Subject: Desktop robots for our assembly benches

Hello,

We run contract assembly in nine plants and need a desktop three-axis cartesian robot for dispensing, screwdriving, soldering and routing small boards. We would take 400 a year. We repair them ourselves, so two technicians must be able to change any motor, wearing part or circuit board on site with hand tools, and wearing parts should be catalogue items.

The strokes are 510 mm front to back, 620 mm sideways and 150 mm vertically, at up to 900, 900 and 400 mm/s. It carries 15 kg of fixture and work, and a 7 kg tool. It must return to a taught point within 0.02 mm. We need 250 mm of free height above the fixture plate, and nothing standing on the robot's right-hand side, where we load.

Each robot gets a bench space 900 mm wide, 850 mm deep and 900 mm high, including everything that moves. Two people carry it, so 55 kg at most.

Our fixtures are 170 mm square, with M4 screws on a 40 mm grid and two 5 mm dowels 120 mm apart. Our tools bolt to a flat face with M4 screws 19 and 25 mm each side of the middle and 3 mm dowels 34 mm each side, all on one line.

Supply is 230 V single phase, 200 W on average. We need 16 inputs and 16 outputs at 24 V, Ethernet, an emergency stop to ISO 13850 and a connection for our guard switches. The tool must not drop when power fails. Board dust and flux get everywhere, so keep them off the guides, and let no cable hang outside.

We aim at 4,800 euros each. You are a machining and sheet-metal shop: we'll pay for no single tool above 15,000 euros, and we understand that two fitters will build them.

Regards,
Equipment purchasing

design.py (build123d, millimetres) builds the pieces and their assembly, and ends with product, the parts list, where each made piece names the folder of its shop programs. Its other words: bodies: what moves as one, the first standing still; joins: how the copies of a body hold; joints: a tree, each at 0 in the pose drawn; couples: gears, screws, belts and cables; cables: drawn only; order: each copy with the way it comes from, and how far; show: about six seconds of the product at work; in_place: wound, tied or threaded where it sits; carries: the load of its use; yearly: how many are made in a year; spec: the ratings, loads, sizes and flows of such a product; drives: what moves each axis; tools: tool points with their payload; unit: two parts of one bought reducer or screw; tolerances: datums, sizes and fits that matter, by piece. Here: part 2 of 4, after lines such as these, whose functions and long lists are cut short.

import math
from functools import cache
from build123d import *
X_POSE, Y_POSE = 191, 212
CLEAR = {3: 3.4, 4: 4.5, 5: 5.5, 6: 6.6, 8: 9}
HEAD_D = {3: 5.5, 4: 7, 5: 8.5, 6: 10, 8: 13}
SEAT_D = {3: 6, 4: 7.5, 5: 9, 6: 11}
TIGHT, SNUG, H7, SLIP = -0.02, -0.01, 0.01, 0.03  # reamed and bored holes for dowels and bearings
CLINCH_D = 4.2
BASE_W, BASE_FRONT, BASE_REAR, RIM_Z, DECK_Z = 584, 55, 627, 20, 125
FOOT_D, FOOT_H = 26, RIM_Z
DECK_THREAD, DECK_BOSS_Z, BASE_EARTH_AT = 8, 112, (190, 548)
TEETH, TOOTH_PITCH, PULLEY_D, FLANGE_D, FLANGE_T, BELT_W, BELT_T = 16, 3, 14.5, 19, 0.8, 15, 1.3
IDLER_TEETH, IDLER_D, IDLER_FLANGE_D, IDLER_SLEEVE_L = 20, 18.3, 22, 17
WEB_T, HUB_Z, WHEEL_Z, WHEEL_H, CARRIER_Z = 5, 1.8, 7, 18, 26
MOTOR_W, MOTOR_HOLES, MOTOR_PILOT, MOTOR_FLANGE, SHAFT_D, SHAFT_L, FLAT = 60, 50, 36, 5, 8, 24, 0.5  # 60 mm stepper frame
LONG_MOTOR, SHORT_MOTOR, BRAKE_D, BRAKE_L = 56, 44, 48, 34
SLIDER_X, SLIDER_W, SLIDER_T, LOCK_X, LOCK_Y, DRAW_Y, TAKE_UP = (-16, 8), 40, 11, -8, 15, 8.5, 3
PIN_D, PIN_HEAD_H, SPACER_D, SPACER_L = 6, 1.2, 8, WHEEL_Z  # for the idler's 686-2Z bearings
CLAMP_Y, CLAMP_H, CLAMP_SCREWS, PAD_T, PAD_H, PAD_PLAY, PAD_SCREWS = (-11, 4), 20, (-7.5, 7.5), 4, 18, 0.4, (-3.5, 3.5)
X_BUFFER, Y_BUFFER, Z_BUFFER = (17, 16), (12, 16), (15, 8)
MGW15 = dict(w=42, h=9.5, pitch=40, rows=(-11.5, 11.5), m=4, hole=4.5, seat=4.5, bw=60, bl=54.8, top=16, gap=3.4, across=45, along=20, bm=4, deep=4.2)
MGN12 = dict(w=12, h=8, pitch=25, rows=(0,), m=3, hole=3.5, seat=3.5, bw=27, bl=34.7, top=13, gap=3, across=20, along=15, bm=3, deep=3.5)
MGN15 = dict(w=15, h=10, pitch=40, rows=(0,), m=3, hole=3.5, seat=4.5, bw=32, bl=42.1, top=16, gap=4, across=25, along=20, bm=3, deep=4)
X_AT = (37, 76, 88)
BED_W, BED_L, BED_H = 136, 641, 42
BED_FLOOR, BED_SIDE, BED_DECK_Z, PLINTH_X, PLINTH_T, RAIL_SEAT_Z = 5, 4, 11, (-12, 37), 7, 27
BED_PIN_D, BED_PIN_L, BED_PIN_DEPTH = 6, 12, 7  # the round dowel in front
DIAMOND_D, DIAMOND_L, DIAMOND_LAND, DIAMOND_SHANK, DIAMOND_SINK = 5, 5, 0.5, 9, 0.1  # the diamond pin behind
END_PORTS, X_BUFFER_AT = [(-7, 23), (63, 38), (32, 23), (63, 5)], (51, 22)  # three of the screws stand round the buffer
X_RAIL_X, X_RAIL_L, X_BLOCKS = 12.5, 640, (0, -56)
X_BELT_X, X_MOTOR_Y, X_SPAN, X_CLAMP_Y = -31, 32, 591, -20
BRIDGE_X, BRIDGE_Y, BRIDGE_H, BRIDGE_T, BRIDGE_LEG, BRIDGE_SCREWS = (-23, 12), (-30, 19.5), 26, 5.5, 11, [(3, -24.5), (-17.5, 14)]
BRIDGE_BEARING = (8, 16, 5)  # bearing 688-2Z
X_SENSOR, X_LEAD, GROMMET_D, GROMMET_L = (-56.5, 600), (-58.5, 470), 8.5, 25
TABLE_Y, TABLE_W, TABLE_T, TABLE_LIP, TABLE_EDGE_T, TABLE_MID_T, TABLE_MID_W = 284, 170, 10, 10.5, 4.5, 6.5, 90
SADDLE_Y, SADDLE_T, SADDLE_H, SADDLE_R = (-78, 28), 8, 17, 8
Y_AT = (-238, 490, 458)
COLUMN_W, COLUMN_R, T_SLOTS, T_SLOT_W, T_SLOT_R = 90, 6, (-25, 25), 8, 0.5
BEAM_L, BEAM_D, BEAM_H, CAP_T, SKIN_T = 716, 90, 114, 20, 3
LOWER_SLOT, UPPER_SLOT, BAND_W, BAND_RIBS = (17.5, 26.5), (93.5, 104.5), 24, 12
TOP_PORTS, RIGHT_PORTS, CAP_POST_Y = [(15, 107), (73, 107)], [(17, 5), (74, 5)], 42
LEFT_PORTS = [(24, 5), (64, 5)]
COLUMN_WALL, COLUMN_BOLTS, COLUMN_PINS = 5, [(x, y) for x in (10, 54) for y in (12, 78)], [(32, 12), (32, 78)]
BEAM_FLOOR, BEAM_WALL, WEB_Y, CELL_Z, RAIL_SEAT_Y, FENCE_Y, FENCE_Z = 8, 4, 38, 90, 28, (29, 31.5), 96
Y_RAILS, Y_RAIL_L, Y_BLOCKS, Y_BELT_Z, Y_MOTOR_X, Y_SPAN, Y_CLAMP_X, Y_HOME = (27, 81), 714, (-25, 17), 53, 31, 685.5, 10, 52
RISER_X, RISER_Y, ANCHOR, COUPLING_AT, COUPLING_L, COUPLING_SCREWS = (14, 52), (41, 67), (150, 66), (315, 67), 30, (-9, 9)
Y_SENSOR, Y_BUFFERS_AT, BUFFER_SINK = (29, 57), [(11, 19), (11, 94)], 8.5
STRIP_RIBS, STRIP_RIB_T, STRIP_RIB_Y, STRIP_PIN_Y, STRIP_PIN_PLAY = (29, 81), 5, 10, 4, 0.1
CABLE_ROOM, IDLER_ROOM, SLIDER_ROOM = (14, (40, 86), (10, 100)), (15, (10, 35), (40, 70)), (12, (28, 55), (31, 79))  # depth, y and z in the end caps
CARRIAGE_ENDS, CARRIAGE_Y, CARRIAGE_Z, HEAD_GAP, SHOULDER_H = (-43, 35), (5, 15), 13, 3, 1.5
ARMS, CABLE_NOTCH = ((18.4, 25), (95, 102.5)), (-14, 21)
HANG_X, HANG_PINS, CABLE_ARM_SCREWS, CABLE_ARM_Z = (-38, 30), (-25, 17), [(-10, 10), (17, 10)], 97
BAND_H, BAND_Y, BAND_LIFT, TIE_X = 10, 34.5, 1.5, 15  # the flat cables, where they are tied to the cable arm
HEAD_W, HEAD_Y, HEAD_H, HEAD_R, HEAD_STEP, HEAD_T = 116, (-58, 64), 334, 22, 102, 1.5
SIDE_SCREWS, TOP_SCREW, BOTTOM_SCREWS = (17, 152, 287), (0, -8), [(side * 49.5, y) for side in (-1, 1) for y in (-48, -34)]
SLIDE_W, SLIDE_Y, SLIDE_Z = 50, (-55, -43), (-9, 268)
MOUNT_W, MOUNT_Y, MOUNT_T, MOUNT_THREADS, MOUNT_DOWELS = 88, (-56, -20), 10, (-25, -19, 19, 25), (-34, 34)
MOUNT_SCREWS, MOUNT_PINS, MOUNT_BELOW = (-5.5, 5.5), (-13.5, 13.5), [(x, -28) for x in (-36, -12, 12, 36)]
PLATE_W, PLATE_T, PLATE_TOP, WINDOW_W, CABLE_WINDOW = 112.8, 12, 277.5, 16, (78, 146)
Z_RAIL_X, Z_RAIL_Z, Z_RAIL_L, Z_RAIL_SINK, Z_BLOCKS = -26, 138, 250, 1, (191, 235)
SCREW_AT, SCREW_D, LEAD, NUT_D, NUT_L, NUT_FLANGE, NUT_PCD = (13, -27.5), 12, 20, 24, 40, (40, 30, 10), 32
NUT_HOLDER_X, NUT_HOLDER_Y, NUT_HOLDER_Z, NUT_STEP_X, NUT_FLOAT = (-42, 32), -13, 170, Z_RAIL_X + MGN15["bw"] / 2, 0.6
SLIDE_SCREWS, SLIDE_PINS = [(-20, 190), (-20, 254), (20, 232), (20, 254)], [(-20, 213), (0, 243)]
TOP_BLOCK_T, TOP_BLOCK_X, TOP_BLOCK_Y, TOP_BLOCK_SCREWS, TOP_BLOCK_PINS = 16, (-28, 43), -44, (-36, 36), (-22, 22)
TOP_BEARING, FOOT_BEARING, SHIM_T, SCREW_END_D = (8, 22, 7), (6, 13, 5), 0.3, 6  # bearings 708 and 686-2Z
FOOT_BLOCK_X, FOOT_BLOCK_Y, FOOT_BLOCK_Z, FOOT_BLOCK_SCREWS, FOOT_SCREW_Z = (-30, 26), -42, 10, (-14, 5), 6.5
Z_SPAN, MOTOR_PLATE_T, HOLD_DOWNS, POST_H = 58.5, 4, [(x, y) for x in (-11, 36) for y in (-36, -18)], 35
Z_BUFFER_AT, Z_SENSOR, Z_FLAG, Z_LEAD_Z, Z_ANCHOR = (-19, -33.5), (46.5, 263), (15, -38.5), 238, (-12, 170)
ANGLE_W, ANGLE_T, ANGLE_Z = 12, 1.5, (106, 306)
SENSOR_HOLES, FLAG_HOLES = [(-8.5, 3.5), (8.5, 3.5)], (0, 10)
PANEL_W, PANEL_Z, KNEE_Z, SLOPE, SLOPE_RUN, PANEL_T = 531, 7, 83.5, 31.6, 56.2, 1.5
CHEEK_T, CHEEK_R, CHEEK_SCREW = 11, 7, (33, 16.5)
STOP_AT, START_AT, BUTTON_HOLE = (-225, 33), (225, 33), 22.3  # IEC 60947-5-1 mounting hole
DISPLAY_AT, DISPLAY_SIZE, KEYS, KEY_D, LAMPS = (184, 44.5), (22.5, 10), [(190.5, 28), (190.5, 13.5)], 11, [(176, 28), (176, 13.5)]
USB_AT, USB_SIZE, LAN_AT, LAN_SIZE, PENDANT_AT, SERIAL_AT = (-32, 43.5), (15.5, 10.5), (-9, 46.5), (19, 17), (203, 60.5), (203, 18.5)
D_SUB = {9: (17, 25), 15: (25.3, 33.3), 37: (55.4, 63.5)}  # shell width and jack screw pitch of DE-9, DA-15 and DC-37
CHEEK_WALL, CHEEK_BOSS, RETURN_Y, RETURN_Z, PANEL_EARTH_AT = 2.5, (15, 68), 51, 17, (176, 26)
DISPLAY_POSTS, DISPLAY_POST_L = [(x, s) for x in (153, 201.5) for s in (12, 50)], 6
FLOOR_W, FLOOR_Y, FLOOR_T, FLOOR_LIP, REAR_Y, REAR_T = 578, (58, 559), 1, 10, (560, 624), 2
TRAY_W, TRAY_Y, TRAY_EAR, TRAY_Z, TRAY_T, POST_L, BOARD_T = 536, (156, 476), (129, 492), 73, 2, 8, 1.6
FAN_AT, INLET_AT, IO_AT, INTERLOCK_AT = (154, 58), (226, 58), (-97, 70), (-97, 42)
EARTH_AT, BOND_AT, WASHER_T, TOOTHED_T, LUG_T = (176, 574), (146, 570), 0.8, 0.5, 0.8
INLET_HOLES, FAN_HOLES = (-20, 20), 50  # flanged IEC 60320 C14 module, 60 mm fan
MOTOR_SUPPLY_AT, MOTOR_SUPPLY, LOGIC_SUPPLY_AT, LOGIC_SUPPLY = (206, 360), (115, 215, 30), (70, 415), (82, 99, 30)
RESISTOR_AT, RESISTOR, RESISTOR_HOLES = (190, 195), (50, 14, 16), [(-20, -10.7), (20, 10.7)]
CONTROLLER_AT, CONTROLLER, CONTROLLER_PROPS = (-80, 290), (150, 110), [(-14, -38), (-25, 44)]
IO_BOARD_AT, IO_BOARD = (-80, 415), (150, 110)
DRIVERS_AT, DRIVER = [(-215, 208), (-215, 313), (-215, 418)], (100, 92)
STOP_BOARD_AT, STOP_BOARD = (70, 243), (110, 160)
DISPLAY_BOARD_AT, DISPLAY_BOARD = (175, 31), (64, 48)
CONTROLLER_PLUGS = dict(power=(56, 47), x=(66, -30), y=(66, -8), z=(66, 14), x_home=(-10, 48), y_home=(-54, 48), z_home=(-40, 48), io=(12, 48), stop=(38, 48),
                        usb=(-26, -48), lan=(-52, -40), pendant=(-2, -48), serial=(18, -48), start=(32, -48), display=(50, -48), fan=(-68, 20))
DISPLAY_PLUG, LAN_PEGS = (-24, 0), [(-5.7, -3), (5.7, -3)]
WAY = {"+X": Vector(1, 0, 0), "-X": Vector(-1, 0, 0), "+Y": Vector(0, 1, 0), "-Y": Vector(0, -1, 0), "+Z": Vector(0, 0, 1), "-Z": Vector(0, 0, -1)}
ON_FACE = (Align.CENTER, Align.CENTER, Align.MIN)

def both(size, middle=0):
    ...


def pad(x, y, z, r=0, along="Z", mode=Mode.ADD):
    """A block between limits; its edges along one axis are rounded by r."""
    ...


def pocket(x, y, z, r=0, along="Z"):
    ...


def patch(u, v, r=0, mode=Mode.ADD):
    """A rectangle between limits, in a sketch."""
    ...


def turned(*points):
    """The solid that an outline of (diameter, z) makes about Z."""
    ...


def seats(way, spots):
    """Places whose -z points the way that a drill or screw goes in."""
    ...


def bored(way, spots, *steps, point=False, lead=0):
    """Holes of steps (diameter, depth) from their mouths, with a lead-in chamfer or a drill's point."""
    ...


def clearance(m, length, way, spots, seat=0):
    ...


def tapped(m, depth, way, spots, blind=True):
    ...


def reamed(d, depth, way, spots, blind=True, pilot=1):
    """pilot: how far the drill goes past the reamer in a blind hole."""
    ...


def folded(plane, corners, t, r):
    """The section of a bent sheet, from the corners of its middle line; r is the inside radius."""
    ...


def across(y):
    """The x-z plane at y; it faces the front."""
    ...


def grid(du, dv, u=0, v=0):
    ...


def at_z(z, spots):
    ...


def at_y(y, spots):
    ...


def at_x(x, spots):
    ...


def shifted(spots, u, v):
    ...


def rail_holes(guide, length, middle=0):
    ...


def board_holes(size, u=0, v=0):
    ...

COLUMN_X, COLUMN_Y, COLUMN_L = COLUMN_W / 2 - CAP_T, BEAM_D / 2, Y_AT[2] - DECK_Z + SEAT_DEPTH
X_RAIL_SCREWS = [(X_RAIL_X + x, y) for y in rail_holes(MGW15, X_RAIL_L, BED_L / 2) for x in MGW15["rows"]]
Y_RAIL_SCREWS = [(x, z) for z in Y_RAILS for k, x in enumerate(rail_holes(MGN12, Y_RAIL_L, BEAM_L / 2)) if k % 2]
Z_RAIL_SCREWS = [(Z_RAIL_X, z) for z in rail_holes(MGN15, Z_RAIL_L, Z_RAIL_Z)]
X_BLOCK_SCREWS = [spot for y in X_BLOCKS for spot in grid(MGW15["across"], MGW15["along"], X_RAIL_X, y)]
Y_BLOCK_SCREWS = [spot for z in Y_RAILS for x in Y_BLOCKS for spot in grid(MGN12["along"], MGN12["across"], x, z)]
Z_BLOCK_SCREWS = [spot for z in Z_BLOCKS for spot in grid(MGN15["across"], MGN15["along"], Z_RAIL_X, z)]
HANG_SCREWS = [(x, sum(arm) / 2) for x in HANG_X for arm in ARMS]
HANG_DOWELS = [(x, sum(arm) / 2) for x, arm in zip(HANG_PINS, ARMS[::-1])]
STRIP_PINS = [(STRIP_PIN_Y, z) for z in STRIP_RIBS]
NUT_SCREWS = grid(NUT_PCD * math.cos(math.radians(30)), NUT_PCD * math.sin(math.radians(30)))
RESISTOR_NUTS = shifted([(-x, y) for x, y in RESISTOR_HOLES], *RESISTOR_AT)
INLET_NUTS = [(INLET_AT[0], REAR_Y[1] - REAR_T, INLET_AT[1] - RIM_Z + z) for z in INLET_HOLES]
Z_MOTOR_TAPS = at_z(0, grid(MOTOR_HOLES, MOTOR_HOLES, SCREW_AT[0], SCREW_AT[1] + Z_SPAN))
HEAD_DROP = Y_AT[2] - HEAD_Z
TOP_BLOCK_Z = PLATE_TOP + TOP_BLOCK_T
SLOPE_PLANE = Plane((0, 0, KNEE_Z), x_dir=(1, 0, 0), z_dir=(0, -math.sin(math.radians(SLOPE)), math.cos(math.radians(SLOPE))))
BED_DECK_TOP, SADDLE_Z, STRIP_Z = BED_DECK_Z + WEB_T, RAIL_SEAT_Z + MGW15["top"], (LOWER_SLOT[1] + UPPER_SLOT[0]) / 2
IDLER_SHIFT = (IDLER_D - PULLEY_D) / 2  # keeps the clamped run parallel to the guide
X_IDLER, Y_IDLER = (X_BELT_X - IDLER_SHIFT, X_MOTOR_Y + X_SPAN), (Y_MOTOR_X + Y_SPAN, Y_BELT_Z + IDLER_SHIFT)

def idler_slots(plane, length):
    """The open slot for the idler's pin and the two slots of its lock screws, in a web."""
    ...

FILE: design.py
# ================= Column and Y beam
def column_section():
    half = COLUMN_W / 2
    with BuildSketch() as section:
        RectangleRounded(COLUMN_W, COLUMN_W, COLUMN_R)
        RectangleRounded(COLUMN_W - 2 * COLUMN_WALL, COLUMN_W - 2 * COLUMN_WALL, 2, mode=Mode.SUBTRACT)
        for x, y in shifted(COLUMN_BOLTS + COLUMN_PINS, -COLUMN_X, -COLUMN_Y):
            patch(both(15, x), (y - math.copysign(7.5, y), math.copysign(half - 1, y)), 3)
        for y in T_SLOTS:
            patch((half - 11, half - 1), (y - math.copysign(9.5, y), math.copysign(half - 3, y)), 2)
            patch((half - 7.5, half - 2.5), both(13, y), 1, Mode.SUBTRACT)
            patch((half - 4, half), both(T_SLOT_W, y), mode=Mode.SUBTRACT)
        lips = [edge for y in T_SLOTS for edge in both(T_SLOT_W, y)]
        fillet([v for v in section.vertices() if v.X > half - 3 and any(abs(v.Y - y) < 0.01 for y in lips)], T_SLOT_R)
        for spots, d in ((COLUMN_BOLTS, 6.8), (COLUMN_PINS, 5.7)):  # screw and dowel ports
            with Locations(*shifted(spots, -COLUMN_X, -COLUMN_Y)):
                Circle(d / 2, mode=Mode.SUBTRACT)
    return section.sketch


def make_column():
    with BuildPart() as column:
        extrude(column_section(), COLUMN_L)
        for way, z, fit in (("+Z", 0, SLIP), ("-Z", COLUMN_L, TIGHT)):
            tapped(8, 22, way, at_z(z, shifted(COLUMN_BOLTS, -COLUMN_X, -COLUMN_Y)), blind=False)
            reamed(6 + fit, 10, way, at_z(z, shifted(COLUMN_PINS, -COLUMN_X, -COLUMN_Y)), blind=False)
    return column.part


def beam_section(stock=0):
    with BuildSketch(Plane.YZ) as section:
        patch((0, BEAM_D), (0, BEAM_FLOOR))
        fillet(section.vertices().group_by(Axis.Y)[0], 1)
        patch((1, BEAM_D - 1), (-stock, 2))
        patch((0, SKIN_T), (2, LOWER_SLOT[0]))
        patch((BEAM_D - BEAM_WALL, BEAM_D), (2, BEAM_H - SKIN_T))
        # closed cell, rail pads, the lower rail's shoulder, and the fence that makes the cell's roof a trough for the flat cables
        patch((WEB_Y - WEB_T, BEAM_D), (2, CELL_Z))
        patch((WEB_Y, BEAM_D - BEAM_WALL), (BEAM_FLOOR, CELL_Z - BEAM_WALL), 1, Mode.SUBTRACT)
        for z in Y_RAILS:
            patch((RAIL_SEAT_Y - stock, WEB_Y), both(MGN12["w"], z))
        edge = Y_RAILS[0] - MGN12["w"] / 2
        patch((RAIL_SEAT_Y - 1.5, WEB_Y), (edge - 3, edge + stock))
        patch((FENCE_Y[0], WEB_Y), (Y_RAILS[1], CELL_Z))
        patch(FENCE_Y, (Y_RAILS[1], FENCE_Z), 1)
    return section.sketch


def make_y_beam():
    with BuildPart() as beam:
        extrude(beam_section(), BEAM_L, dir=WAY["+X"])
        tapped(3, WEB_Y - RAIL_SEAT_Y, "+Y", at_y(RAIL_SEAT_Y, Y_RAIL_SCREWS), blind=False)
        motor = grid(MOTOR_HOLES, MOTOR_HOLES, Y_MOTOR_X, Y_BELT_Z)
        tapped(4, WEB_Y - RAIL_SEAT_Y, "+Y", at_y(RAIL_SEAT_Y, motor), blind=False)
        bored("-Y", at_y(BEAM_D, motor), (8.2, BEAM_WALL + 1))
        bored("+Y", [(Y_MOTOR_X, WEB_Y - WEB_T, Y_BELT_Z)], (MOTOR_PILOT + SLIP, WEB_T))
        pocket((0, Y_MOTOR_X), (WEB_Y - WEB_T, WEB_Y), both(FLANGE_D + 2, Y_BELT_Z))
        extrude(idler_slots(Plane((Y_IDLER[0], WEB_Y, Y_IDLER[1]), x_dir=(1, 0, 0), z_dir=(0, -1, 0)), 30), WEB_T, mode=Mode.SUBTRACT)
        clearance(8, BEAM_FLOOR, "+Z", at_z(0, COLUMN_BOLTS))
        reamed(6 + SLIP, BEAM_FLOOR, "+Z", at_z(0, COLUMN_PINS), blind=False)
        pocket(RISER_X, RISER_Y, (0, BEAM_FLOOR), 7)
        bored("-Z", at_z(CELL_Z, [spot for spot in COLUMN_BOLTS if spot[1] > WEB_Y]), (14.6, BEAM_WALL + 1))
        tapped(3, BEAM_WALL, "-Z", at_z(CELL_Z, shifted(SENSOR_HOLES, *Y_SENSOR) + shifted([(x, 0) for x in COUPLING_SCREWS], *COUPLING_AT) + [ANCHOR]), blind=False)
        tapped(4, 11, "+X", at_x(0, LEFT_PORTS))
        tapped(4, 11, "-X", at_x(BEAM_L, RIGHT_PORTS))
    return beam.part


def roof_section():
    with BuildSketch(Plane.YZ) as section:
        patch((0, BEAM_D), (BEAM_H - SKIN_T, BEAM_H))
        patch((0, SKIN_T), (UPPER_SLOT[1], BEAM_H))
        fillet(section.vertices().group_by(Axis.Y)[-1], 2)
        for y, z in TOP_PORTS:
            patch(both(6, y), (z - 3.2, BEAM_H - 1), 1)
        patch((BEAM_D - BEAM_WALL - 2.7, BEAM_D - BEAM_WALL - 0.2), (BEAM_H - 7, BEAM_H - 1))
    return section.sketch


def make_beam_top_cover():
    with BuildPart() as cover:
        extrude(roof_section(), BEAM_L, dir=WAY["+X"])
        tapped(3, 10, "+X", at_x(0, TOP_PORTS))
        tapped(3, 10, "-X", at_x(BEAM_L, TOP_PORTS))
    return cover.part


def strip_section():
    with BuildSketch(Plane.YZ) as section:
        patch((0, SKIN_T), both(UPPER_SLOT[0] - LOWER_SLOT[1]))
        for z in STRIP_RIBS:  # 30 N in the middle bends it 2 mm
            patch((0, STRIP_RIB_Y), both(STRIP_RIB_T, z - STRIP_Z))
        with GridLocations(0, BAND_W / BAND_RIBS, 1, BAND_RIBS):
            Polygon((0, -0.7), (0.5, 0), (0, 0.7), align=None, mode=Mode.SUBTRACT)
    return section.sketch


def make_beam_face_strip():
    with BuildPart() as strip:
        extrude(strip_section(), BEAM_L, dir=WAY["+X"])
        for way, x in (("+X", 0), ("-X", BEAM_L)):  # the lower dowel places the strip, and the upper one only keeps it upright
            for pin, d in zip(shifted(STRIP_PINS, 0, -STRIP_Z), (3 + SLIP, 3 + STRIP_PIN_PLAY + H7)):
                reamed(d, 7, way, at_x(x, [pin]), pilot=0.5)
    return strip.part


def end_cap(side, ports, *rooms):
    """x = 0 lies on the beam's end."""
    outer, inward, outward = side * CAP_T, "-X" if side > 0 else "+X", "+X" if side > 0 else "-X"
    pad((0, outer), (0, BEAM_D), (0, BEAM_H))
    fillet(edges().filter_by(Axis.Z).group_by(Axis.X)[-1 if side > 0 else 0], COLUMN_R)
    clearance(3, CAP_T, inward, at_x(outer, TOP_PORTS), seat=3.5)
    clearance(4, CAP_T, inward, at_x(outer, ports), seat=4.5)
    tapped(6, 8, "-Z", [(outer / 2, CAP_POST_Y, BEAM_H)])
    # inner face
    for depth, y, z in rooms:
        pocket((0, side * depth), y, z, 7, "X")
    reamed(3 + TIGHT, 7, outward, at_x(0, STRIP_PINS))
    bored(outward, at_x(0, Y_BUFFERS_AT), (Y_BUFFER[0] + 3, BUFFER_SINK))
    tapped(4, 7, outward, at_x(side * BUFFER_SINK, Y_BUFFERS_AT))


def make_left_end_cap():
    with BuildPart() as cap:
        end_cap(-1, LEFT_PORTS, CABLE_ROOM)
    return cap.part


def make_right_end_cap():
    with BuildPart() as cap:
        end_cap(1, RIGHT_PORTS, IDLER_ROOM, SLIDER_ROOM)
        clearance(4, CAP_T - SLIDER_ROOM[0], "-X", [(CAP_T, WEB_Y + SLIDER_T / 2, Y_IDLER[1] + DRAW_Y)], seat=4.5)
    return cap.part


def make_y_carriage():
    (front, back), ends, shoulder = CARRIAGE_Y, CARRIAGE_ENDS, Y_RAILS[0] + MGN12["bw"] / 2
    with BuildPart() as carriage:
        pad(ends, (-HEAD_GAP, back), (CARRIAGE_Z, ARMS[1][1]))
        pocket(ends, (-HEAD_GAP, front), (CARRIAGE_Z, ARMS[0][0]))
        pocket(ends, (-HEAD_GAP, front), (ARMS[0][1], ARMS[1][0]))
        for z in STRIP_RIBS:
            pocket(ends, (front, STRIP_RIB_Y + 2), both(STRIP_RIB_T + 3, z))
        pad(ends, (back, back + SHOULDER_H), (shoulder, Y_BELT_Z + CLAMP_Y[0]))  # lines up the lower guide blocks
        pocket(ends, (WEB_Y - CARRIER_Z, back), (Y_BELT_Z + CLAMP_Y[0], Y_IDLER[1] + IDLER_FLANGE_D / 2 + 1))
        pocket(CABLE_NOTCH, (-HEAD_GAP, back), (CABLE_ARM_Z, ARMS[1][1]))
        clearance(3, back + HEAD_GAP, "+Y", at_y(-HEAD_GAP, Y_BLOCK_SCREWS), seat=HEAD_GAP + front + 3.2)
        clearance(3, back - front, "+Y", [(Y_CLAMP_X + x, front, Y_BELT_Z) for x in CLAMP_SCREWS], seat=3.2)
        tapped(3, 6, "-Z", at_z(CABLE_ARM_Z, CABLE_ARM_SCREWS))
        tapped(4, 14, "+Y", at_y(-HEAD_GAP, HANG_SCREWS))
        reamed(4 + TIGHT, 7, "+Y", at_y(-HEAD_GAP, HANG_DOWELS))
    return carriage.part


def make_cable_arm():
    """Reaches over the fence, where the flat cables are tied to its tongue; its tab is the Y home flag. z = 0 lies on the carriage."""
    foot, edge = CELL_Z + BAND_LIFT - CABLE_ARM_Z, BAND_Y - 2.5
    with BuildPart() as arm:
        pad((CABLE_NOTCH[0] + 0.5, CABLE_NOTCH[1] - 0.5), (CARRIAGE_Y[0] + 1, edge), (0, 1), 1)
        extrude(folded(Plane.YZ, [(edge - 4, 0.5), (BAND_Y - 0.5, 0.5), (BAND_Y - 0.5, foot)], 1, 1), 7, both=True)
        pad((0, TIE_X + 6), (BAND_Y - 1, BAND_Y), (foot, -1.5))
        pad((-24, -8), (20, edge), (0, 1), 1)
        pad((-24, -14), (20, Y_SENSOR[1] - 1.5), (0, 1), 1)
        clearance(3, 1, "-Z", at_z(1, CABLE_ARM_SCREWS))
    return arm.part


# ================= Head
def make_z_plate():
    front, middle = -PLATE_T, -PLATE_T / 2
    with BuildPart() as plate:
        pad(both(PLATE_W), (front, 0), (HEAD_T, PLATE_TOP))
        pocket(both(MGN15["w"] + 0.1, Z_RAIL_X), (front, front + Z_RAIL_SINK), (0, PLATE_TOP))
        pocket(both(WINDOW_W), (front, 0), CABLE_WINDOW, 6.5, "Y")
        pocket(both(9, Z_SENSOR[0] + 2), (front, 0), both(24, Z_LEAD_Z - 6), 4.4, "Y")
        tapped(3, PLATE_T, "+Y", at_y(front, Z_RAIL_SCREWS + [Z_ANCHOR] + [(Z_SENSOR[0] + v, Z_SENSOR[1] + u) for u, v in SENSOR_HOLES]), blind=False)
        clearance(4, PLATE_T, "+Y", at_y(front, shifted(HANG_SCREWS, 0, HEAD_DROP)), seat=4.5)
        reamed(4 + SLIP, PLATE_T, "-Y", at_y(0, shifted(HANG_DOWELS, 0, HEAD_DROP)), blind=False)
        clearance(4, PLATE_T, "-Y", [(x, 0, FOOT_SCREW_Z) for x in FOOT_BLOCK_SCREWS], seat=4.5)
        tapped(4, 10, "-Z", [(x, middle, PLATE_TOP) for x in TOP_BLOCK_SCREWS])
        reamed(4 + TIGHT, 7, "-Z", [(x, middle, PLATE_TOP) for x in TOP_BLOCK_PINS])
        for side, way in ((-1, "+X"), (1, "-X")):
            tapped(4, 8, way, [(side * PLATE_W / 2, middle, z) for z in SIDE_SCREWS[:2]])
    return plate.part


def make_bearing_block():
    """Holds the ball screw's thrust bearings; z = 0 lies on the back plate's upper edge."""
    middle = -PLATE_T / 2
    with BuildPart() as block:
        with BuildSketch() as outline:
            patch(both(PLATE_W), (-PLATE_T, 0))
            patch(TOP_BLOCK_X, (TOP_BLOCK_Y, 0))
            fillet([v for v in outline.vertices() if abs(v.X) < PLATE_W / 2 - 1 and v.Y < -1], 6.5)
        extrude(amount=TOP_BLOCK_T)
        bored("-Z", at_z(TOP_BLOCK_T, [SCREW_AT]), (TOP_BEARING[1] + H7, 2 * TOP_BEARING[2] + SHIM_T), (18, TOP_BLOCK_T), lead=0.4)
        clearance(4, TOP_BLOCK_T, "-Z", [(x, middle, TOP_BLOCK_T) for x in TOP_BLOCK_SCREWS], seat=4.5)
        tapped(4, 9, "-Z", at_z(TOP_BLOCK_T, HOLD_DOWNS + [TOP_SCREW]))
        reamed(4 + SLIP, 6, "+Z", [(x, middle, 0) for x in TOP_BLOCK_PINS])
        tapped(4, 7, "+Z", at_z(0, [Z_BUFFER_AT]))
        for side, way in ((-1, "+X"), (1, "-X")):
            tapped(4, 8, way, [(side * PLATE_W / 2, middle, SIDE_SCREWS[2] - PLATE_TOP)])
    return block.part


def make_foot_block():
    with BuildPart() as block:
        pad(FOOT_BLOCK_X, (FOOT_BLOCK_Y, -PLATE_T), (HEAD_T + 0.5, FOOT_BLOCK_Z), 2)
        bored("-Z", at_z(FOOT_BLOCK_Z, [SCREW_AT]), (FOOT_BEARING[1] + H7, FOOT_BEARING[2] + 2), (11, FOOT_BLOCK_Z), lead=0.3)  # the bearing floats
        tapped(4, FOOT_BLOCK_Z, "-Z", at_z(FOOT_BLOCK_Z, [Z_BUFFER_AT]), blind=False)
        tapped(4, 10, "-Y", [(x, -PLATE_T, FOOT_SCREW_Z) for x in FOOT_BLOCK_SCREWS])
    return block.part


def make_motor_plate():
    """Carries the Z motor, slides to tension its belt to 75 N a run, and clamps the thrust bearings' outer rings."""
    x, y = SCREW_AT
    with BuildPart() as plate:
        with BuildSketch():
            patch(both(MOTOR_W, x), (TOP_BLOCK_Y + 1, y + Z_SPAN + MOTOR_W / 2), 3)
            with Locations(SCREW_AT):
                SlotCenterToCenter(2, 19, rotation=90, mode=Mode.SUBTRACT)
            with Locations((x, y + Z_SPAN)):
                Circle(MOTOR_PILOT / 2 + 0.2, mode=Mode.SUBTRACT)
            with Locations(*HOLD_DOWNS, TOP_SCREW):
                SlotCenterToCenter(2, CLEAR[4], rotation=90, mode=Mode.SUBTRACT)
        extrude(amount=MOTOR_PLATE_T)
        tapped(4, MOTOR_PLATE_T, "+Z", Z_MOTOR_TAPS, blind=False)
    return plate.part


def make_z_carriage():
    front, seat, top = SLIDE_Y[1], NUT_HOLDER_Z + NUT_FLANGE[2], SLIDE_Z[1]
    blocks = Z_RAIL_SINK - PLATE_T - MGN15["top"]
    with BuildPart() as carriage:
        pad(NUT_HOLDER_X, (front, NUT_HOLDER_Y), (NUT_HOLDER_Z, top))
        pocket((NUT_HOLDER_X[0], NUT_STEP_X), (blocks, NUT_HOLDER_Y), (NUT_HOLDER_Z, top))  # its wall is the guide blocks' shoulder
        pocket((NUT_STEP_X, NUT_HOLDER_X[1]), (front, NUT_HOLDER_Y), (NUT_HOLDER_Z, seat))
        bored("+Z", at_z(seat, [SCREW_AT]), (NUT_D + NUT_FLOAT, NUT_L - NUT_FLANGE[2] + 2), (SCREW_D + 2, top - seat), lead=0.5)  # the screw, not the bore, centres the nut
        tapped(4, 9, "+Z", at_z(seat, shifted(NUT_SCREWS, *SCREW_AT)))
        clearance(3, blocks - front, "+Y", at_y(front, Z_BLOCK_SCREWS), seat=3.5)
        tapped(4, 7, "+Y", at_y(front, SLIDE_SCREWS))
        reamed(4 + TIGHT, 7, "+Y", at_y(front, SLIDE_PINS))
        tapped(3, 6, "-Z", [(Z_FLAG[0] + x, Z_FLAG[1], top) for x in FLAG_HOLES])
    return carriage.part


def make_z_slide():
    """Steel, since it hangs 190 below its carriage: 650 N/mm at the tool mount."""
    front, back = SLIDE_Y
    with BuildPart() as slide:
        pad(both(SLIDE_W), SLIDE_Y, SLIDE_Z)
        clearance(4, back - front, "+Y", at_y(front, SLIDE_SCREWS), seat=6)
        reamed(4 + SLIP, back - front, "-Y", at_y(back, SLIDE_PINS), blind=False)
        tapped(5, 13, "+Z", [(x, sum(SLIDE_Y) / 2, SLIDE_Z[0]) for x in MOUNT_SCREWS])
        reamed(4 + TIGHT, 7, "+Z", [(x, sum(SLIDE_Y) / 2, SLIDE_Z[0]) for x in MOUNT_PINS], pilot=0.5)
    return slide.part


def make_tool_mount():
    """z = 0 lies on the slide's lower end."""
    middle = sum(SLIDE_Y) / 2
    with BuildPart() as mount:
        pad(both(MOUNT_W), MOUNT_Y, (-MOUNT_T, 0), 1)
        tapped(4, 9, "+Y", [(x, MOUNT_Y[0], -MOUNT_T / 2) for x in MOUNT_THREADS])
        reamed(3 + H7, 6, "+Y", [(x, MOUNT_Y[0], -MOUNT_T / 2) for x in MOUNT_DOWELS])  # 3 H7, for a tool's dowels
        clearance(5, MOUNT_T, "+Z", [(x, middle, -MOUNT_T) for x in MOUNT_SCREWS], seat=5)
        reamed(4 + SLIP, MOUNT_T, "-Z", [(x, middle, 0) for x in MOUNT_PINS], blind=False)
        tapped(4, MOUNT_T, "+Z", at_z(-MOUNT_T, MOUNT_BELOW), blind=False)
    return mount.part


def make_head_cover():
    """One blank: the sides fold back from the front, and the top and back roll over between them."""
    t, half, (front, back), shoulder = HEAD_T, HEAD_W / 2, HEAD_Y, HEAD_H - HEAD_R
    x, y = half - t / 2, front + t / 2
    with BuildPart() as cover:
        extrude(folded(Plane.XY.offset(4 * t), [(-x, front + 2 * t + 1), (-x, y), (x, y), (x, front + 2 * t + 1)], t, t), shoulder - 5 * t, dir=WAY["+Z"])
        pad(both(HEAD_W - 4 * t), (front, front + t), (t, shoulder - 0.2))
        extrude(folded(Plane.YZ, [(y, shoulder - 0.5), (y, HEAD_H - t / 2), (back - t / 2, HEAD_H - t / 2), (back - t / 2, HEAD_STEP)], t, HEAD_R - t), half - t - 0.2, both=True)  # hairline seams
        for side in (-1, 1):
            with BuildSketch(Plane.YZ.offset(side * x)) as flank:
                patch(HEAD_Y, (t, HEAD_H))
                fillet(flank.vertices().group_by(Axis.Y)[-1], HEAD_R)
                patch((front, front + 2 * t), (0, HEAD_H), mode=Mode.SUBTRACT)
                patch((t, back), (0, HEAD_STEP), mode=Mode.SUBTRACT)
                patch((-55, -27), (0, 4 * t), mode=Mode.SUBTRACT)
            extrude(amount=t / 2, both=True)
            extrude(folded(across(-41), [(side * x, 10), (side * x, 1.5 * t), (side * 44.5, 1.5 * t)], t, t), 12.5, both=True)
            clearance(4, t, "-X" if side > 0 else "+X", [(side * half, -PLATE_T / 2, z) for z in SIDE_SCREWS])
        clearance(4, t, "-Z", at_z(HEAD_H, [TOP_SCREW]))
        bored("+Z", at_z(t, BOTTOM_SCREWS), (CLINCH_D, t))
    return cover.part


def make_cover_angle():
    """Bonded into a rear corner of the head cover, where it ties the back to a side."""
    with BuildPart() as angle:
        with BuildSketch():
            patch((0, ANGLE_W), (0, ANGLE_T))
            patch((0, ANGLE_T), (0, ANGLE_W))
        extrude(amount=ANGLE_Z[1] - ANGLE_Z[0])
    return angle.part


def make_head_bottom_plate():
    with BuildPart() as plate:
        pad(both(HEAD_W), (HEAD_Y[0], HEAD_T), (0, HEAD_T), 3)
        pocket(both(SLIDE_W + 2), (HEAD_Y[0] - 5, SLIDE_Y[1] + 1), (0, HEAD_T), 1)
        clearance(3, HEAD_T, "+Z", at_z(0, BOTTOM_SCREWS))
    return plate.part


# ================= Bare circuit boards
def circuit_board(size, holes):
    pad(both(size[0]), both(size[1]), (0, BOARD_T))
    bored("+Z", at_z(0, holes), (3.2, BOARD_T))


def make_controller_board():
    with BuildPart() as board:
        circuit_board(CONTROLLER, board_holes(CONTROLLER) + CONTROLLER_PROPS + shifted(LAN_PEGS, *CONTROLLER_PLUGS["lan"]))
    return board.part


def make_driver_board():
    with BuildPart() as board:
        circuit_board(DRIVER, board_holes(DRIVER))
    return board.part


def make_stop_board():
    with BuildPart() as board:
        circuit_board(STOP_BOARD, board_holes(STOP_BOARD))
    return board.part


def make_io_board():
    with BuildPart() as board:
        circuit_board(IO_BOARD, board_holes(IO_BOARD))
    return board.part


def make_display_board():
    with BuildPart() as board:
        circuit_board(DISPLAY_BOARD, shifted(DISPLAY_POSTS, -DISPLAY_BOARD_AT[0], -DISPLAY_BOARD_AT[1]))
    return board.part


# ================= Standard parts
def hex_socket(across_flats, top, depth):
    with BuildSketch(Plane.XY.offset(top)) as key:
        RegularPolygon(across_flats / 2, 6, major_radius=False)
    extrude(key.sketch, -depth, mode=Mode.SUBTRACT)


@cache
def make_screw(standard, m, length):
    """The origin is under the head, and the shank points to -z."""
    shank = [(0, -length), (0.77 * m, -length), (m, 0.12 * m - length), (m, 0)]
    with BuildPart() as screw:
        if standard == "ISO4762":
            add(turned(*shank, (HEAD_D[m], 0), (HEAD_D[m], 0.9 * m), (0.9 * HEAD_D[m], m), (0, m)))
            hex_socket({3: 2.5, 4: 3, 5: 4, 6: 5, 8: 6}[m], m, 0.55 * m)
        elif standard == "ISO4026":
            add(turned(*shank, (0, 0)))
            hex_socket(m / 2, 0, m / 2)
        else:
            d, h = {"ISO7380": {3: (5.7, 1.65), 4: (7.6, 2.2), 8: (14, 4.4)}, "ISO7045": {3: (5.6, 2.4), 4: (8, 3.1)}, "TAPPING": {2.9: (5.5, 2.4)}}[standard][m]
            rim = 0.15 * h if standard == "ISO7380" else 0.45 * h
            with BuildSketch(Plane.XZ):
                with BuildLine():
                    Polyline((0.25 * d, h), (0, h), *[(across_ / 2, z) for across_, z in shank], (d / 2, 0), (d / 2, rim))
                    RadiusArc((d / 2, rim), (0.25 * d, h), -0.55 * d)
                make_face()
            revolve(axis=Axis.Z)
            if standard == "ISO7380":
                hex_socket(0.62 * m, h, 0.6 * h)
            else:
                for x, y in ((0.5 * d, 0.12 * d), (0.12 * d, 0.5 * d)):
                    pocket(both(x), both(y), (0.4 * h, h))
    return screw.part


@cache
def make_ring(bore, d, h):
    """Washers, bearing rings, clinch standoffs and collars."""
    with BuildPart() as ring:
        Cylinder(d / 2, h, align=ON_FACE)
        Hole(bore / 2)
    return ring.part


@cache
def make_dowel(d, length):
    with BuildPart() as dowel:
        Cylinder(d / 2, length, align=ON_FACE)
        chamfer(dowel.edges().filter_by(GeomType.CIRCLE), 0.1 * d)
    return dowel.part

def make_diamond_pin():
    """Its head bears on two narrow lands at +x and -x only, and leaves the hole free along y; the bed lies over its thicker shank."""
    half, land = DIAMOND_D / 2, DIAMOND_LAND / 2
    tip = land + half * math.tan(math.radians(30))
    with BuildPart() as pin:
        with BuildSketch():
            Circle(half)
            Polygon((half, land), (0, tip), (-half, land), (-half, -land), (0, -tip), (half, -land), align=None, mode=Mode.INTERSECT)
        extrude(amount=DIAMOND_L)
        add(make_dowel(DIAMOND_D, 2 * DIAMOND_L).moved(Pos(Z=-DIAMOND_L)), mode=Mode.INTERSECT)
        with Locations((0, 0, -DIAMOND_SHANK)):
            Cylinder(BED_PIN_D / 2, DIAMOND_SHANK, align=ON_FACE)
        chamfer(pin.edges().sort_by(Axis.Z)[0], 0.3)
    return pin.part


@cache
def make_nut(m, across_flats, h):
    with BuildPart() as nut:
        with BuildSketch():
            RegularPolygon(across_flats / 2, 6, major_radius=False)
            Circle(m / 2, mode=Mode.SUBTRACT)
        extrude(amount=h)
    return nut.part


def make_locknut():
    """Square bearing nut with a nose for the inner ring; its brass-tipped set screw is left off"""
    with BuildPart() as nut:
        with BuildSketch(Plane.XY.offset(1)):
            Rectangle(14, 14)
            Circle(8.5, mode=Mode.INTERSECT)
        extrude(amount=5.5)
        Cylinder(6, 1, align=ON_FACE)
        Hole(TOP_BEARING[0] / 2)
    return nut.part


@cache
def make_clinch_nut():
    with BuildPart() as nut:
        add(turned((3, -0.9), (CLINCH_D, -0.9), (CLINCH_D, 0), (6.3, 0), (6.3, 1.5), (3, 1.5)))
    return nut.part


@cache
def make_buffer(d, h):
    with BuildPart() as buffer:
        add(turned((0, -6), (4, -6), (4, 0), (d, 0), (d - 2, h), (0, h)))
    return buffer.part


@cache
def make_foot():
    with BuildPart() as foot:
        add(turned((CLEAR[6], 0), (FOOT_D, 0), (FOOT_D - 2, -FOOT_H), (12, -FOOT_H), (12, -8), (CLEAR[6], -8)))
        fillet(foot.edges().filter_by(GeomType.CIRCLE).group_by(Axis.Z)[0].sort_by(SortBy.RADIUS)[-1], 2)
    return foot.part


def make_cover_post():
    with BuildPart() as post:
        add(turned((0, -9), (4, -9), (4, 0), (7, 0), (7, POST_H), (4, POST_H), (4, POST_H - 9), (0, POST_H - 9)))
    return post.part


def rail_section(guide, play=0):
    with BuildSketch(Plane.YZ) as section:
        patch(both(guide["w"] + 2 * play), (0, guide["h"] + play))
        with Locations(*[(side * guide["w"] / 2, guide["h"] - 2.5) for side in (-1, 1)]):
            Circle(1.2 - play, mode=Mode.SUBTRACT)
    return section.sketch


def make_rail(guide, length):
    with BuildPart() as rail:
        extrude(rail_section(guide), length / 2, both=True)
        chamfer(rail.faces().filter_by(Axis.X).edges(), 0.3)
        bored("-Z", [(x, y, guide["h"]) for x in rail_holes(guide, length) for y in guide["rows"]], (SEAT_D[guide["m"]], guide["seat"]), (guide["hole"], guide["h"]))
    return rail.part


def make_guide_block(guide):
    with BuildPart() as block:
        pad(both(guide["bl"] - 11), both(guide["bw"]), (guide["gap"], guide["top"]))
        pad(both(guide["bl"]), both(guide["bw"] - 0.6), (guide["gap"] + 0.2, guide["top"] - 0.4), 1, "X")
        extrude(rail_section(guide, 0.02), guide["bl"], both=True, mode=Mode.SUBTRACT)
        bored("-Z", at_z(guide["top"], grid(guide["along"], guide["across"])), (guide["bm"], guide["bm"] + 1))
    return block.part


def make_motor(length):
    """Five-phase stepper, 60 mm frame; z = 0 is its mounting face, and its plug is on +x."""
    with BuildPart() as motor:
        pad(both(MOTOR_W), both(MOTOR_W), (-MOTOR_FLANGE, 0), 5)
        for z0, z1, size in ((-11, -MOTOR_FLANGE, MOTOR_W), (13 - length, -11, MOTOR_W - 1), (-length, 13 - length, MOTOR_W)):
            with BuildSketch(Plane.XY.offset(z0)) as stack:
                Rectangle(size, size)
                chamfer(stack.vertices(), 17)
            extrude(amount=z1 - z0)
        Cylinder(MOTOR_PILOT / 2, 1.5, align=ON_FACE)
        pad((MOTOR_W / 2, MOTOR_W / 2 + 4), both(16), (2 - length, 10 - length))
        clearance(4, MOTOR_FLANGE, "-Z", at_z(0, grid(MOTOR_HOLES, MOTOR_HOLES)))
        bored("-Z", [(0, 0, 1.5)], (SHAFT_D + 0.1, 37))
    return motor.part


@cache
def make_motor_shaft(length=SHAFT_L):
    with BuildPart() as shaft:
        add(turned((0, -35), (SHAFT_D, -35), (SHAFT_D, length - 0.5), (SHAFT_D - 1, length), (0, length)))
        pocket(both(SHAFT_D), (SHAFT_D / 2 - FLAT, SHAFT_D), (HUB_Z, SHAFT_L))
    return shaft.part


def make_brake():
    with BuildPart() as brake:
        add(turned((0, 0), (BRAKE_D, 0), (BRAKE_D, 4 - BRAKE_L), (BRAKE_D - 8, -BRAKE_L), (0, -BRAKE_L)))
        pad((0, BRAKE_D / 2 + 4), both(8), (8 - BRAKE_L, 16 - BRAKE_L))
    return brake.part


@cache
def make_pulley(bore):
    top = WHEEL_Z + WHEEL_H
    with BuildPart() as pulley:
        with BuildSketch(Plane.XY.offset(WHEEL_Z)):
            Circle(PULLEY_D / 2)
            with PolarLocations(PULLEY_D / 2 - 0.3, TEETH):
                Circle(0.87, mode=Mode.SUBTRACT)
        extrude(amount=WHEEL_H)
        add(turned((0, HUB_Z), (16, HUB_Z), (16, WHEEL_Z), (FLANGE_D, WHEEL_Z), (FLANGE_D, WHEEL_Z + FLANGE_T), (0, WHEEL_Z + FLANGE_T)))
        add(turned((0, top - FLANGE_T), (FLANGE_D, top - FLANGE_T), (FLANGE_D, top), (0, top)))
        Hole(bore / 2)
        bored("-Y", [(0, 8, SET_SCREW_Z)], (3, 8))
        bored("-X", [(8, 0, SET_SCREW_Z)], (3, 8))
    return pulley.part


def make_idler():
    """A toothed wheel on two ball bearings; their outer rings are drawn as one with it"""
    with BuildPart() as idler:
        with BuildSketch():
            Circle(IDLER_D / 2)
            with PolarLocations(IDLER_D / 2 - 0.3, IDLER_TEETH):
                Circle(0.87, mode=Mode.SUBTRACT)
        extrude(amount=WHEEL_H)
        with Locations((0, 0, 0), (0, 0, WHEEL_H - FLANGE_T)):
            Cylinder(IDLER_FLANGE_D / 2, FLANGE_T, align=ON_FACE)
        bored("+Z", [(0, 0, 0)], (SPACER_D + 0.2, IDLER_SLEEVE_L - 0.5), (SPACER_D + 3, WHEEL_H))
    return idler.part


def make_belt(span, far_d):
    """The corded band of a toothed belt, from a motor's pulley to a wheel of far_d; its teeth are left off"""
    wheels = ((0, 0), PULLEY_D / 2), ((span, (far_d - PULLEY_D) / 2), far_d / 2)
    slope = 2 * math.atan2(wheels[1][0][1], span)
    with BuildPart() as belt:
        with BuildSketch(Plane.XY.offset(WHEEL_Z + (WHEEL_H - BELT_W) / 2)):
            for t, mode in ((BELT_T, Mode.ADD), (0, Mode.SUBTRACT)):
                low, high = ([(x + (r + t) * u, y + (r + t) * v) for (x, y), r in wheels] for u, v in ((0, -1), (-math.sin(slope), math.cos(slope))))
                with BuildLine():
                    Line(*low)
                    TangentArc(low[1], high[1], tangent=(1, 0))
                    Line(*high)
                    TangentArc(low[0], high[0], tangent=(-1, 0))
                make_face(mode=mode)
        extrude(amount=BELT_W)
    return belt.part


def make_ball_screw():
    """The ball track is left off"""
    foot, seat, end = FOOT_BLOCK_Z - 1, TOP_BLOCK_Z - 2 * TOP_BEARING[2], TOP_BLOCK_Z + WHEEL_Z
    with BuildPart() as screw:
        add(turned((0, 3.5), (5, 3.5), (6, 4), (6, foot), (7.5, foot), (7.5, foot + 3), (SCREW_D, foot + 3), (SCREW_D, seat), (8, seat), (8, end),
                   (SCREW_END_D, end), (SCREW_END_D, end + 23), (SCREW_END_D - 1, end + 23.5), (0, end + 23.5)))
        pocket(both(8), (-8, FLAT - SCREW_END_D / 2), (end + 15, end + 24))
    return screw.part


def make_ball_nut():
    """z = 0 is the flange's seat."""
    d, flats, t = NUT_FLANGE
    with BuildPart() as nut:
        with BuildSketch():
            Circle(d / 2)
            Rectangle(d, flats, mode=Mode.INTERSECT)
        extrude(amount=-t)
        Cylinder(NUT_D / 2, NUT_L - t, align=ON_FACE)
        Hole((SCREW_D + 0.05) / 2)
        clearance(4, t, "-Z", at_z(0, NUT_SCREWS))
    return nut.part


@cache
def make_home_sensor():
    """Slotted optical sensor; the fork opens to -y."""
    with BuildPart() as sensor:
        pad(both(24), (0, 7), (0, 2.5), 2)
        pad(both(6), (-8, 6), (0, 13.4))
        pocket(both(6), (-8, 0), (3.7, 9.7))
        bored("+Z", at_z(0, SENSOR_HOLES), (3.2, 2.5))
    return sensor.part


@cache
def make_cable_clamp():
    with BuildPart() as clamp:
        with BuildSketch(Plane.YZ):
            Polygon((-4, 0), (5.8, 0), (5.8, 4), (13, 4), (13.5, 5), (19.5, 5), (19.5, 6.2), (4.6, 6.2), (4.6, 1.5), (-4, 1.5), align=None)
        extrude(amount=4, both=True)
        bored("+Z", [(0, 0, 0)], (3.2, 1.5))
    return clamp.part


def make_grommet():
    with BuildPart() as grommet:
        add(turned((5.5, -GROMMET_L), (GROMMET_D, -GROMMET_L), (GROMMET_D, 0), (10.5, 0), (10.5, 1), (5.5, 1)))
    return grommet.part


def make_cable_tie():
    """y = 0 lies on the cable arm's tongue."""
    with BuildPart() as tie:
        pad(both(2.5), (-2, 5.7), (-1, BAND_H + 1), 1, "X")
        pocket(both(2.5), (-1, 4.7), (0, BAND_H))
    return tie.part


def make_head_coupling():
    """The mated halves of the plug between the round leads and the flat cables; y = 0 is the line of its screws."""
    with BuildPart() as coupling:
        pad(both(COUPLING_L), (4, BEAM_D - BEAM_WALL - COUPLING_AT[1]), (0, BAND_H + 1), 1, "X")
        pad(both(26), (-4, 6), (0, 2.5), 2)
        bored("+Z", [(x, 0, 0) for x in COUPLING_SCREWS], (3.2, 2.5))
    return coupling.part


def make_resistor():
    """Wire-wound, in a ribbed aluminium case with two feet and a tag at each end."""
    length, w, h = RESISTOR
    with BuildPart() as resistor:
        pad(both(length), both(w), (0, h), 3, "X")
        for side in (-1, 1):
            for z in (6, 9, 12):
                pocket(both(length), (side * (w / 2 - 1), side * w / 2), both(1.2, z))
        for x, y in RESISTOR_HOLES:
            pad(both(10, x), (0, y + math.copysign(3.5, y)), (0, 2.5))
        pad(both(length + 20), both(3), both(1, h / 2))
        bored("+Z", at_z(0, RESISTOR_HOLES), (3.2, 2.5))
    return resistor.part


def make_button_body(bezel_d, bezel_h, seat):
    """A 22 mm panel switch; z = 0 is the panel's face."""
    with BuildPart() as body:
        add(turned((0, -34), (19, -34), (19, -12), (22, -12), (22, seat), (bezel_d, seat), (bezel_d, seat + bezel_h - 0.6), (bezel_d - 1.2, seat + bezel_h), (0, seat + bezel_h)))
    return body.part


def make_stop_head():
    with BuildPart() as head:
        add(turned((0, 0), (24, 0), (24, 3), (29, 5), (29, 15), (0, 15)))
        fillet(head.edges().filter_by(GeomType.CIRCLE).sort_by(Axis.Z)[-1], 4)
    return head.part


def make_start_cap():
    with BuildPart() as cap:
        Cylinder(11, 0.8, align=ON_FACE)
        chamfer(cap.edges().sort_by(Axis.Z)[-1], 0.4)
    return cap.part


def make_display():
    with BuildPart() as display:
        Box(*DISPLAY_SIZE, 6.1, align=ON_FACE)
    return display.part


@cache
def make_key():
    with BuildPart() as key:
        Box(6, 6, 3.5, align=ON_FACE)
        with Locations((0, 0, 3.5)):
            Cylinder(KEY_D / 2, 3.5, align=ON_FACE)
        fillet(key.edges().sort_by(Axis.Z)[-1], 0.5)
    return key.part


@cache
def make_lamp():
    with BuildPart() as lamp:
        add(turned((0, 0), (3.8, 0), (3.8, 1), (3, 1), (3, 6.3), (0, 6.3)))
        fillet(lamp.edges().sort_by(Axis.Z)[-1], 1.2)
    return lamp.part


def make_port(size, mouth):
    """A snap-in panel coupler; z = 0 is the panel's face."""
    w, h = size
    with BuildPart() as port:
        pad(both(w + 2), both(h + 2), (0, 0.8), 0.6)
        pad(both(w), both(h), (-24, 0))
        pocket(both(mouth[0]), both(mouth[1]), (-12, 1))
        if mouth[1] > 6:  # the latch's notch of an RJ45
            pocket(both(5), (-mouth[1] / 2 - 2.2, 0), (-12, 1))
        else:  # the tongue of a USB A
            pad(both(mouth[0] - 1.6), (0.3, 2.1), (-12, 0))
        for side in (-1, 1):
            with BuildSketch(Plane.YZ):
                Polygon((side * h / 2, -PANEL_T), (side * (h / 2 + 0.5), -PANEL_T), (side * h / 2, -7), align=None)
            extrude(amount=3, both=True)
    return port.part


@cache
def make_d_sub(pins):
    """z = 0 lies on the back of the panel."""
    shell, pitch = D_SUB[pins]
    with BuildPart() as socket:
        pad(both(pitch + 6), both(12.5), (-3.5, 0), 1)
        pad(both(shell + 1), both(10), (-10, 0), 2)
        for inset, mode in ((0, Mode.ADD), (0.6, Mode.SUBTRACT)):
            with BuildSketch(Plane.XY.offset(inset)) as d:
                Polygon((inset - shell / 2, 4.1 - inset), (inset + 1.4 - shell / 2, inset - 4.1), (shell / 2 - inset - 1.4, inset - 4.1), (shell / 2 - inset, 4.1 - inset), align=None)
                fillet(d.vertices(), 2.4 - inset)
            extrude(amount=6, mode=mode)
        bored("-Z", [(side * pitch / 2, 0, 0) for side in (-1, 1)], (3, 3.5))
    return socket.part


def make_d_sub_insert(pins):
    """The insulator, with its two rows of contacts."""
    shell = D_SUB[pins][0]
    with BuildPart() as insert:
        pad(both(shell - 3.6), both(6.4), (0.6, 5.6), 2)
        bored("-Z", [((k - (pins - 1) / 2) * 1.37, 1.42 * (-1) ** k, 5.6) for k in range(pins)], (1, 3))
    return insert.part


@cache
def make_jack_screw(h):
    with BuildPart() as jack:
        with BuildSketch():
            RegularPolygon(2.4, 6, major_radius=False, rotation=30)
            Circle(1.5, mode=Mode.SUBTRACT)
        extrude(amount=h)
        add(turned((0, -5), (3, -5), (3, 0), (4, 0), (4, 0.5), (0, 0.5)))
    return jack.part


def make_interlock_plug():
    """A DE-9 plug that bridges both stop channels until a guard takes its place; z = 0 lies on the jack screws."""
    shell, pitch = D_SUB[9]
    with BuildPart() as bridge:
        pad(both(pitch + 6), both(15), (0, PLUG_L), 2)
        pad(both(shell + 1.4), both(9.6), (-3.5, 0), 1)
        pocket(both(shell + 0.2), both(8.4), (-3.5, 0), 0.5)
        clearance(3, PLUG_L, "+Z", [(x, 0, 0) for x in both(pitch)])
    return bridge.part


def make_fan():
    with BuildPart() as fan:
        pad(both(60), both(60), (-15, 0), 4)
        Hole(28.5)
        clearance(4, 15, "-Z", at_z(0, grid(FAN_HOLES, FAN_HOLES)))
        add(turned((0, -14), (26, -14), (26, 0), (0, 0)))
        for angle in (45, 135):
            with Locations((0, 0, -1)):
                Box(58, 3, 2, rotation=(0, 0, angle))
        with PolarLocations(19.5, 7), Locations((0, 0, -8.5)):
            Box(15, 12, 1, rotation=(40, 0, 0))
    return fan.part


def make_inlet():
    """IEC C14 inlet with switch, fuse drawer and filter; z = 0 is the panel's face."""
    with BuildPart() as inlet:
        pad(both(54), both(48), (0, 3), 4)
        pad(both(47), both(28), (-52, 0), 2)
        pocket((-22, -5), both(24), (-13, 3), 2)
        for x, y in ((-11.5, -7), (-11.5, 7), (-15.5, 0)):
            pad(both(4, x), both(2, y), (-13, 0))
        pad((-3, 7), both(22), (3, 4), 1)
        pad((10, 21), both(19), (3, 6), 1)
        clearance(3, 3, "+Z", [(0, y, 0) for y in INLET_HOLES])
    return inlet.part


def make_supply(size, holes, m):
    """An enclosed switching supply, with its terminals at +y."""
    w, length, h = size
    with BuildPart() as supply:
        Box(w, length, h, align=ON_FACE)
        pocket(both(w - 4), (length / 2 - 14, length / 2), (16, h))
        with Locations((0, -8, h)), GridLocations(9, 22, int(w / 11), int(length / 28)):
            Box(4, 17, 2, mode=Mode.SUBTRACT)
        bored("+Z", at_z(0, holes), (m, 5))
    return supply.part


@cache
def make_earth_lug():
    with BuildPart() as lug:
        Cylinder(4, LUG_T, align=ON_FACE)
        pad((0, 14), both(4), (0, LUG_T))
        pad((8, 14), both(4), (0, 3.6))
        Hole(2.15)
    return lug.part


# ================= Where things stand
def frame(origin, x, z):
    return Location(Plane(origin, x_dir=WAY[x], z_dir=WAY[z]))


def hung(at, z):
    """Upside down under the tray."""
    return frame((*at, z), "-X", "-Z")


SET_SCREW_Z, JACK_TOP, PLUG_L = (HUB_Z + WHEEL_Z) / 2, 6, 13
X_UNIT, BEAM, TRAY, RIM, SLOPED, WORLD = Pos(*X_AT), Pos(*Y_AT), Pos(0, 0, TRAY_Z), Pos(0, 0, RIM_Z), Location(SLOPE_PLANE), Pos(0, 0, 0)
SADDLE = X_UNIT * Pos(0, TABLE_Y, SADDLE_Z)
CARRIAGE_X = Y_HOME + Y_POSE
CARRIAGE = BEAM * Pos(CARRIAGE_X, 0, 0)
HEAD = CARRIAGE * Pos(0, -HEAD_GAP, -HEAD_DROP)
SCREW = HEAD * Pos(*SCREW_AT, 0)
X_DRIVE = X_UNIT * frame((X_BELT_X, X_MOTOR_Y, BED_DECK_Z), "+Y", "+Z")
Y_DRIVE = BEAM * frame((Y_MOTOR_X, WEB_Y, Y_BELT_Z), "+X", "-Y")
Z_DRIVE = SCREW * frame((0, Z_SPAN, TOP_BLOCK_Z), "-X", "+Z")
Z_PULLEY = SCREW * frame((0, 0, TOP_BLOCK_Z + 2 * WHEEL_Z + WHEEL_H), "+X", "-Z")
DRIVES = X_DRIVE, Y_DRIVE, Z_DRIVE
IDLERS = X_DRIVE * Pos(X_SPAN, IDLER_SHIFT, 0), Y_DRIVE * Pos(Y_SPAN, IDLER_SHIFT, 0)
BRIDGE = X_UNIT * Pos(X_BELT_X, X_MOTOR_Y, BED_DECK_TOP)
BRIDGE_BEARING_AT = BRIDGE * Pos(0, 0, BRIDGE_H - BRIDGE_BEARING[2] - 0.3)
CLAMPS = X_DRIVE * Pos(TABLE_Y + X_CLAMP_Y - X_MOTOR_Y, 0, CARRIER_Z), Y_DRIVE * Pos(CARRIAGE_X + Y_CLAMP_X - Y_MOTOR_X, 0, CARRIER_Z)
BELT_MIDDLE = WHEEL_Z + WHEEL_H / 2 - CARRIER_Z
TOP_BEARINGS = [SCREW * Pos(0, 0, TOP_BLOCK_Z - k * TOP_BEARING[2]) for k in (2, 1)]
FOOT_BEARING_AT = SCREW * Pos(0, 0, FOOT_BLOCK_Z - 1 - FOOT_BEARING[2])
X_RAIL = X_UNIT * frame((X_RAIL_X, BED_L / 2, RAIL_SEAT_Z), "+Y", "+Z")
Y_RAIL = [BEAM * frame((BEAM_L / 2, RAIL_SEAT_Y, z), "+X", "-Y") for z in Y_RAILS]
Z_RAIL = HEAD * frame((Z_RAIL_X, Z_RAIL_SINK - PLATE_T, Z_RAIL_Z), "+Z", "-Y")
SENSORS = X_UNIT * frame((*X_SENSOR, BED_DECK_TOP), "+Y", "+Z"), BEAM * Pos(*Y_SENSOR, CELL_Z), HEAD * frame((Z_SENSOR[0], -PLATE_T, Z_SENSOR[1]), "-Z", "-Y")
Z_FLAG_AT, COUPLING = HEAD * Pos(*Z_FLAG, SLIDE_Z[1]), BEAM * Pos(*COUPLING_AT, CELL_Z)
CABLE_CLAMPS = BEAM * Pos(*ANCHOR, CELL_Z), HEAD * frame((Z_ANCHOR[0], 0, Z_ANCHOR[1]), "+Z", "+Y")
X_BUFFERS = [X_UNIT * frame((X_BUFFER_AT[0], y, X_BUFFER_AT[1]), "+X", way) for y, way in ((0, "+Y"), (BED_L, "-Y"))]
Y_BUFFERS = [BEAM * frame((x, *at), "+Y", way) for x, way in ((-BUFFER_SINK, "+X"), (BEAM_L + BUFFER_SINK, "-X")) for at in Y_BUFFERS_AT]
Z_BUFFERS = HEAD * Pos(*Z_BUFFER_AT, FOOT_BLOCK_Z), HEAD * frame((*Z_BUFFER_AT, PLATE_TOP), "+X", "-Z")
# Earth points, each a toothed washer under its ring terminals: the inlet's own stud, the bonding stud, the front panel's stud and the base's screw
EARTHS = RIM * Pos(*EARTH_AT), RIM * Pos(*BOND_AT) * Rot(0, 0, 270), Pos(*PANEL_EARTH_AT, PANEL_Z + PANEL_T) * Rot(0, 0, 90), frame((*BASE_EARTH_AT, DECK_BOSS_Z), "-X", "-Z")
EARTH_LUGS = [EARTHS[k] * Pos(0, 0, TOOTHED_T + n * LUG_T) * Rot(0, 0, 90 * n) for k, count in enumerate((1, 2, 1, 2)) for n in range(count)]
PENDANT, SERIAL = (frame((x, PANEL_T, z), "+X", "-Y") for x, z in (PENDANT_AT, SERIAL_AT))
IO_SOCKET, INTERLOCK, FAN = (frame((x, REAR_Y[1] - REAR_T, z), "-X", "+Y") for x, z in (IO_AT, INTERLOCK_AT, FAN_AT))
USB, LAN = (frame((x, 0, z), "+X", "-Y") for x, z in (USB_AT, LAN_AT))
INLET = frame((INLET_AT[0], REAR_Y[1], INLET_AT[1]), "-X", "+Y")
STOP, START = SLOPED * Pos(*STOP_AT), SLOPED * Pos(*START_AT)
DISPLAY_FACE = SLOPED * Pos(0, 0, -DISPLAY_POST_L)
BOARD_Z = TRAY_Z - POST_L
SUPPLIES, RESISTOR_SEAT = [hung(at, TRAY_Z - TRAY_T) for at in (MOTOR_SUPPLY_AT, LOGIC_SUPPLY_AT)], hung(RESISTOR_AT, TRAY_Z - TRAY_T)


def into(place, way, spots):
    return [place * seat for seat in seats(way, spots)]


def on_each(places, way, spots):
    return [seat for place in places for seat in into(place, way, spots)]


def jacks(place, pins, t):
    return into(place, "-Z", [(side * D_SUB[pins][1] / 2, 0, t) for side in (-1, 1)])


LOCK_WASHERS = on_each(IDLERS, "-Z", [(LOCK_X, side * LOCK_Y, WEB_T) for side in (-1, 1)])
PLATE_WASHERS = into(HEAD, "-Z", at_z(TOP_BLOCK_Z + MOTOR_PLATE_T, HOLD_DOWNS))
CLINCH_NUTS = [*into(HEAD, "-Z", at_z(2 * HEAD_T, BOTTOM_SCREWS)), *into(RIM, "+Y", INLET_NUTS),
               *[seat for side, way in ((-1, "-X"), (1, "+X")) for seat in into(WORLD, way, at_x(side * (PANEL_W / 2 - PANEL_T), [CHEEK_SCREW]))], *into(TRAY, "-Z", at_z(0, RESISTOR_NUTS))]

# Each kind of screw: standard, size, length, places. Set screws, and the screws of rails, blocks, motors, clamps and flags, go in with threadlocker
SCREWS = {
    "X rail screw": ("ISO4762", 4, 12, into(X_UNIT, "-Z", at_z(RAIL_SEAT_Z + MGW15["h"] - MGW15["seat"], X_RAIL_SCREWS))),
    "Y rail screw": ("ISO4762", 3, 10, into(BEAM, "+Y", at_y(RAIL_SEAT_Y - MGN12["h"] + MGN12["seat"], Y_RAIL_SCREWS))),
    "Z rail screw": ("ISO4762", 3, 12, into(HEAD, "+Y", at_y(Z_RAIL_SINK - PLATE_T - MGN15["h"] + MGN15["seat"], Z_RAIL_SCREWS))),
    "X block screw": ("ISO4762", 4, 8, into(SADDLE, "-Z", at_z(SADDLE_T - 4, X_BLOCK_SCREWS))),
    "Y block screw": ("ISO4762", 3, 10, into(CARRIAGE, "+Y", at_y(CARRIAGE_Y[0] + 3.2, Y_BLOCK_SCREWS))),
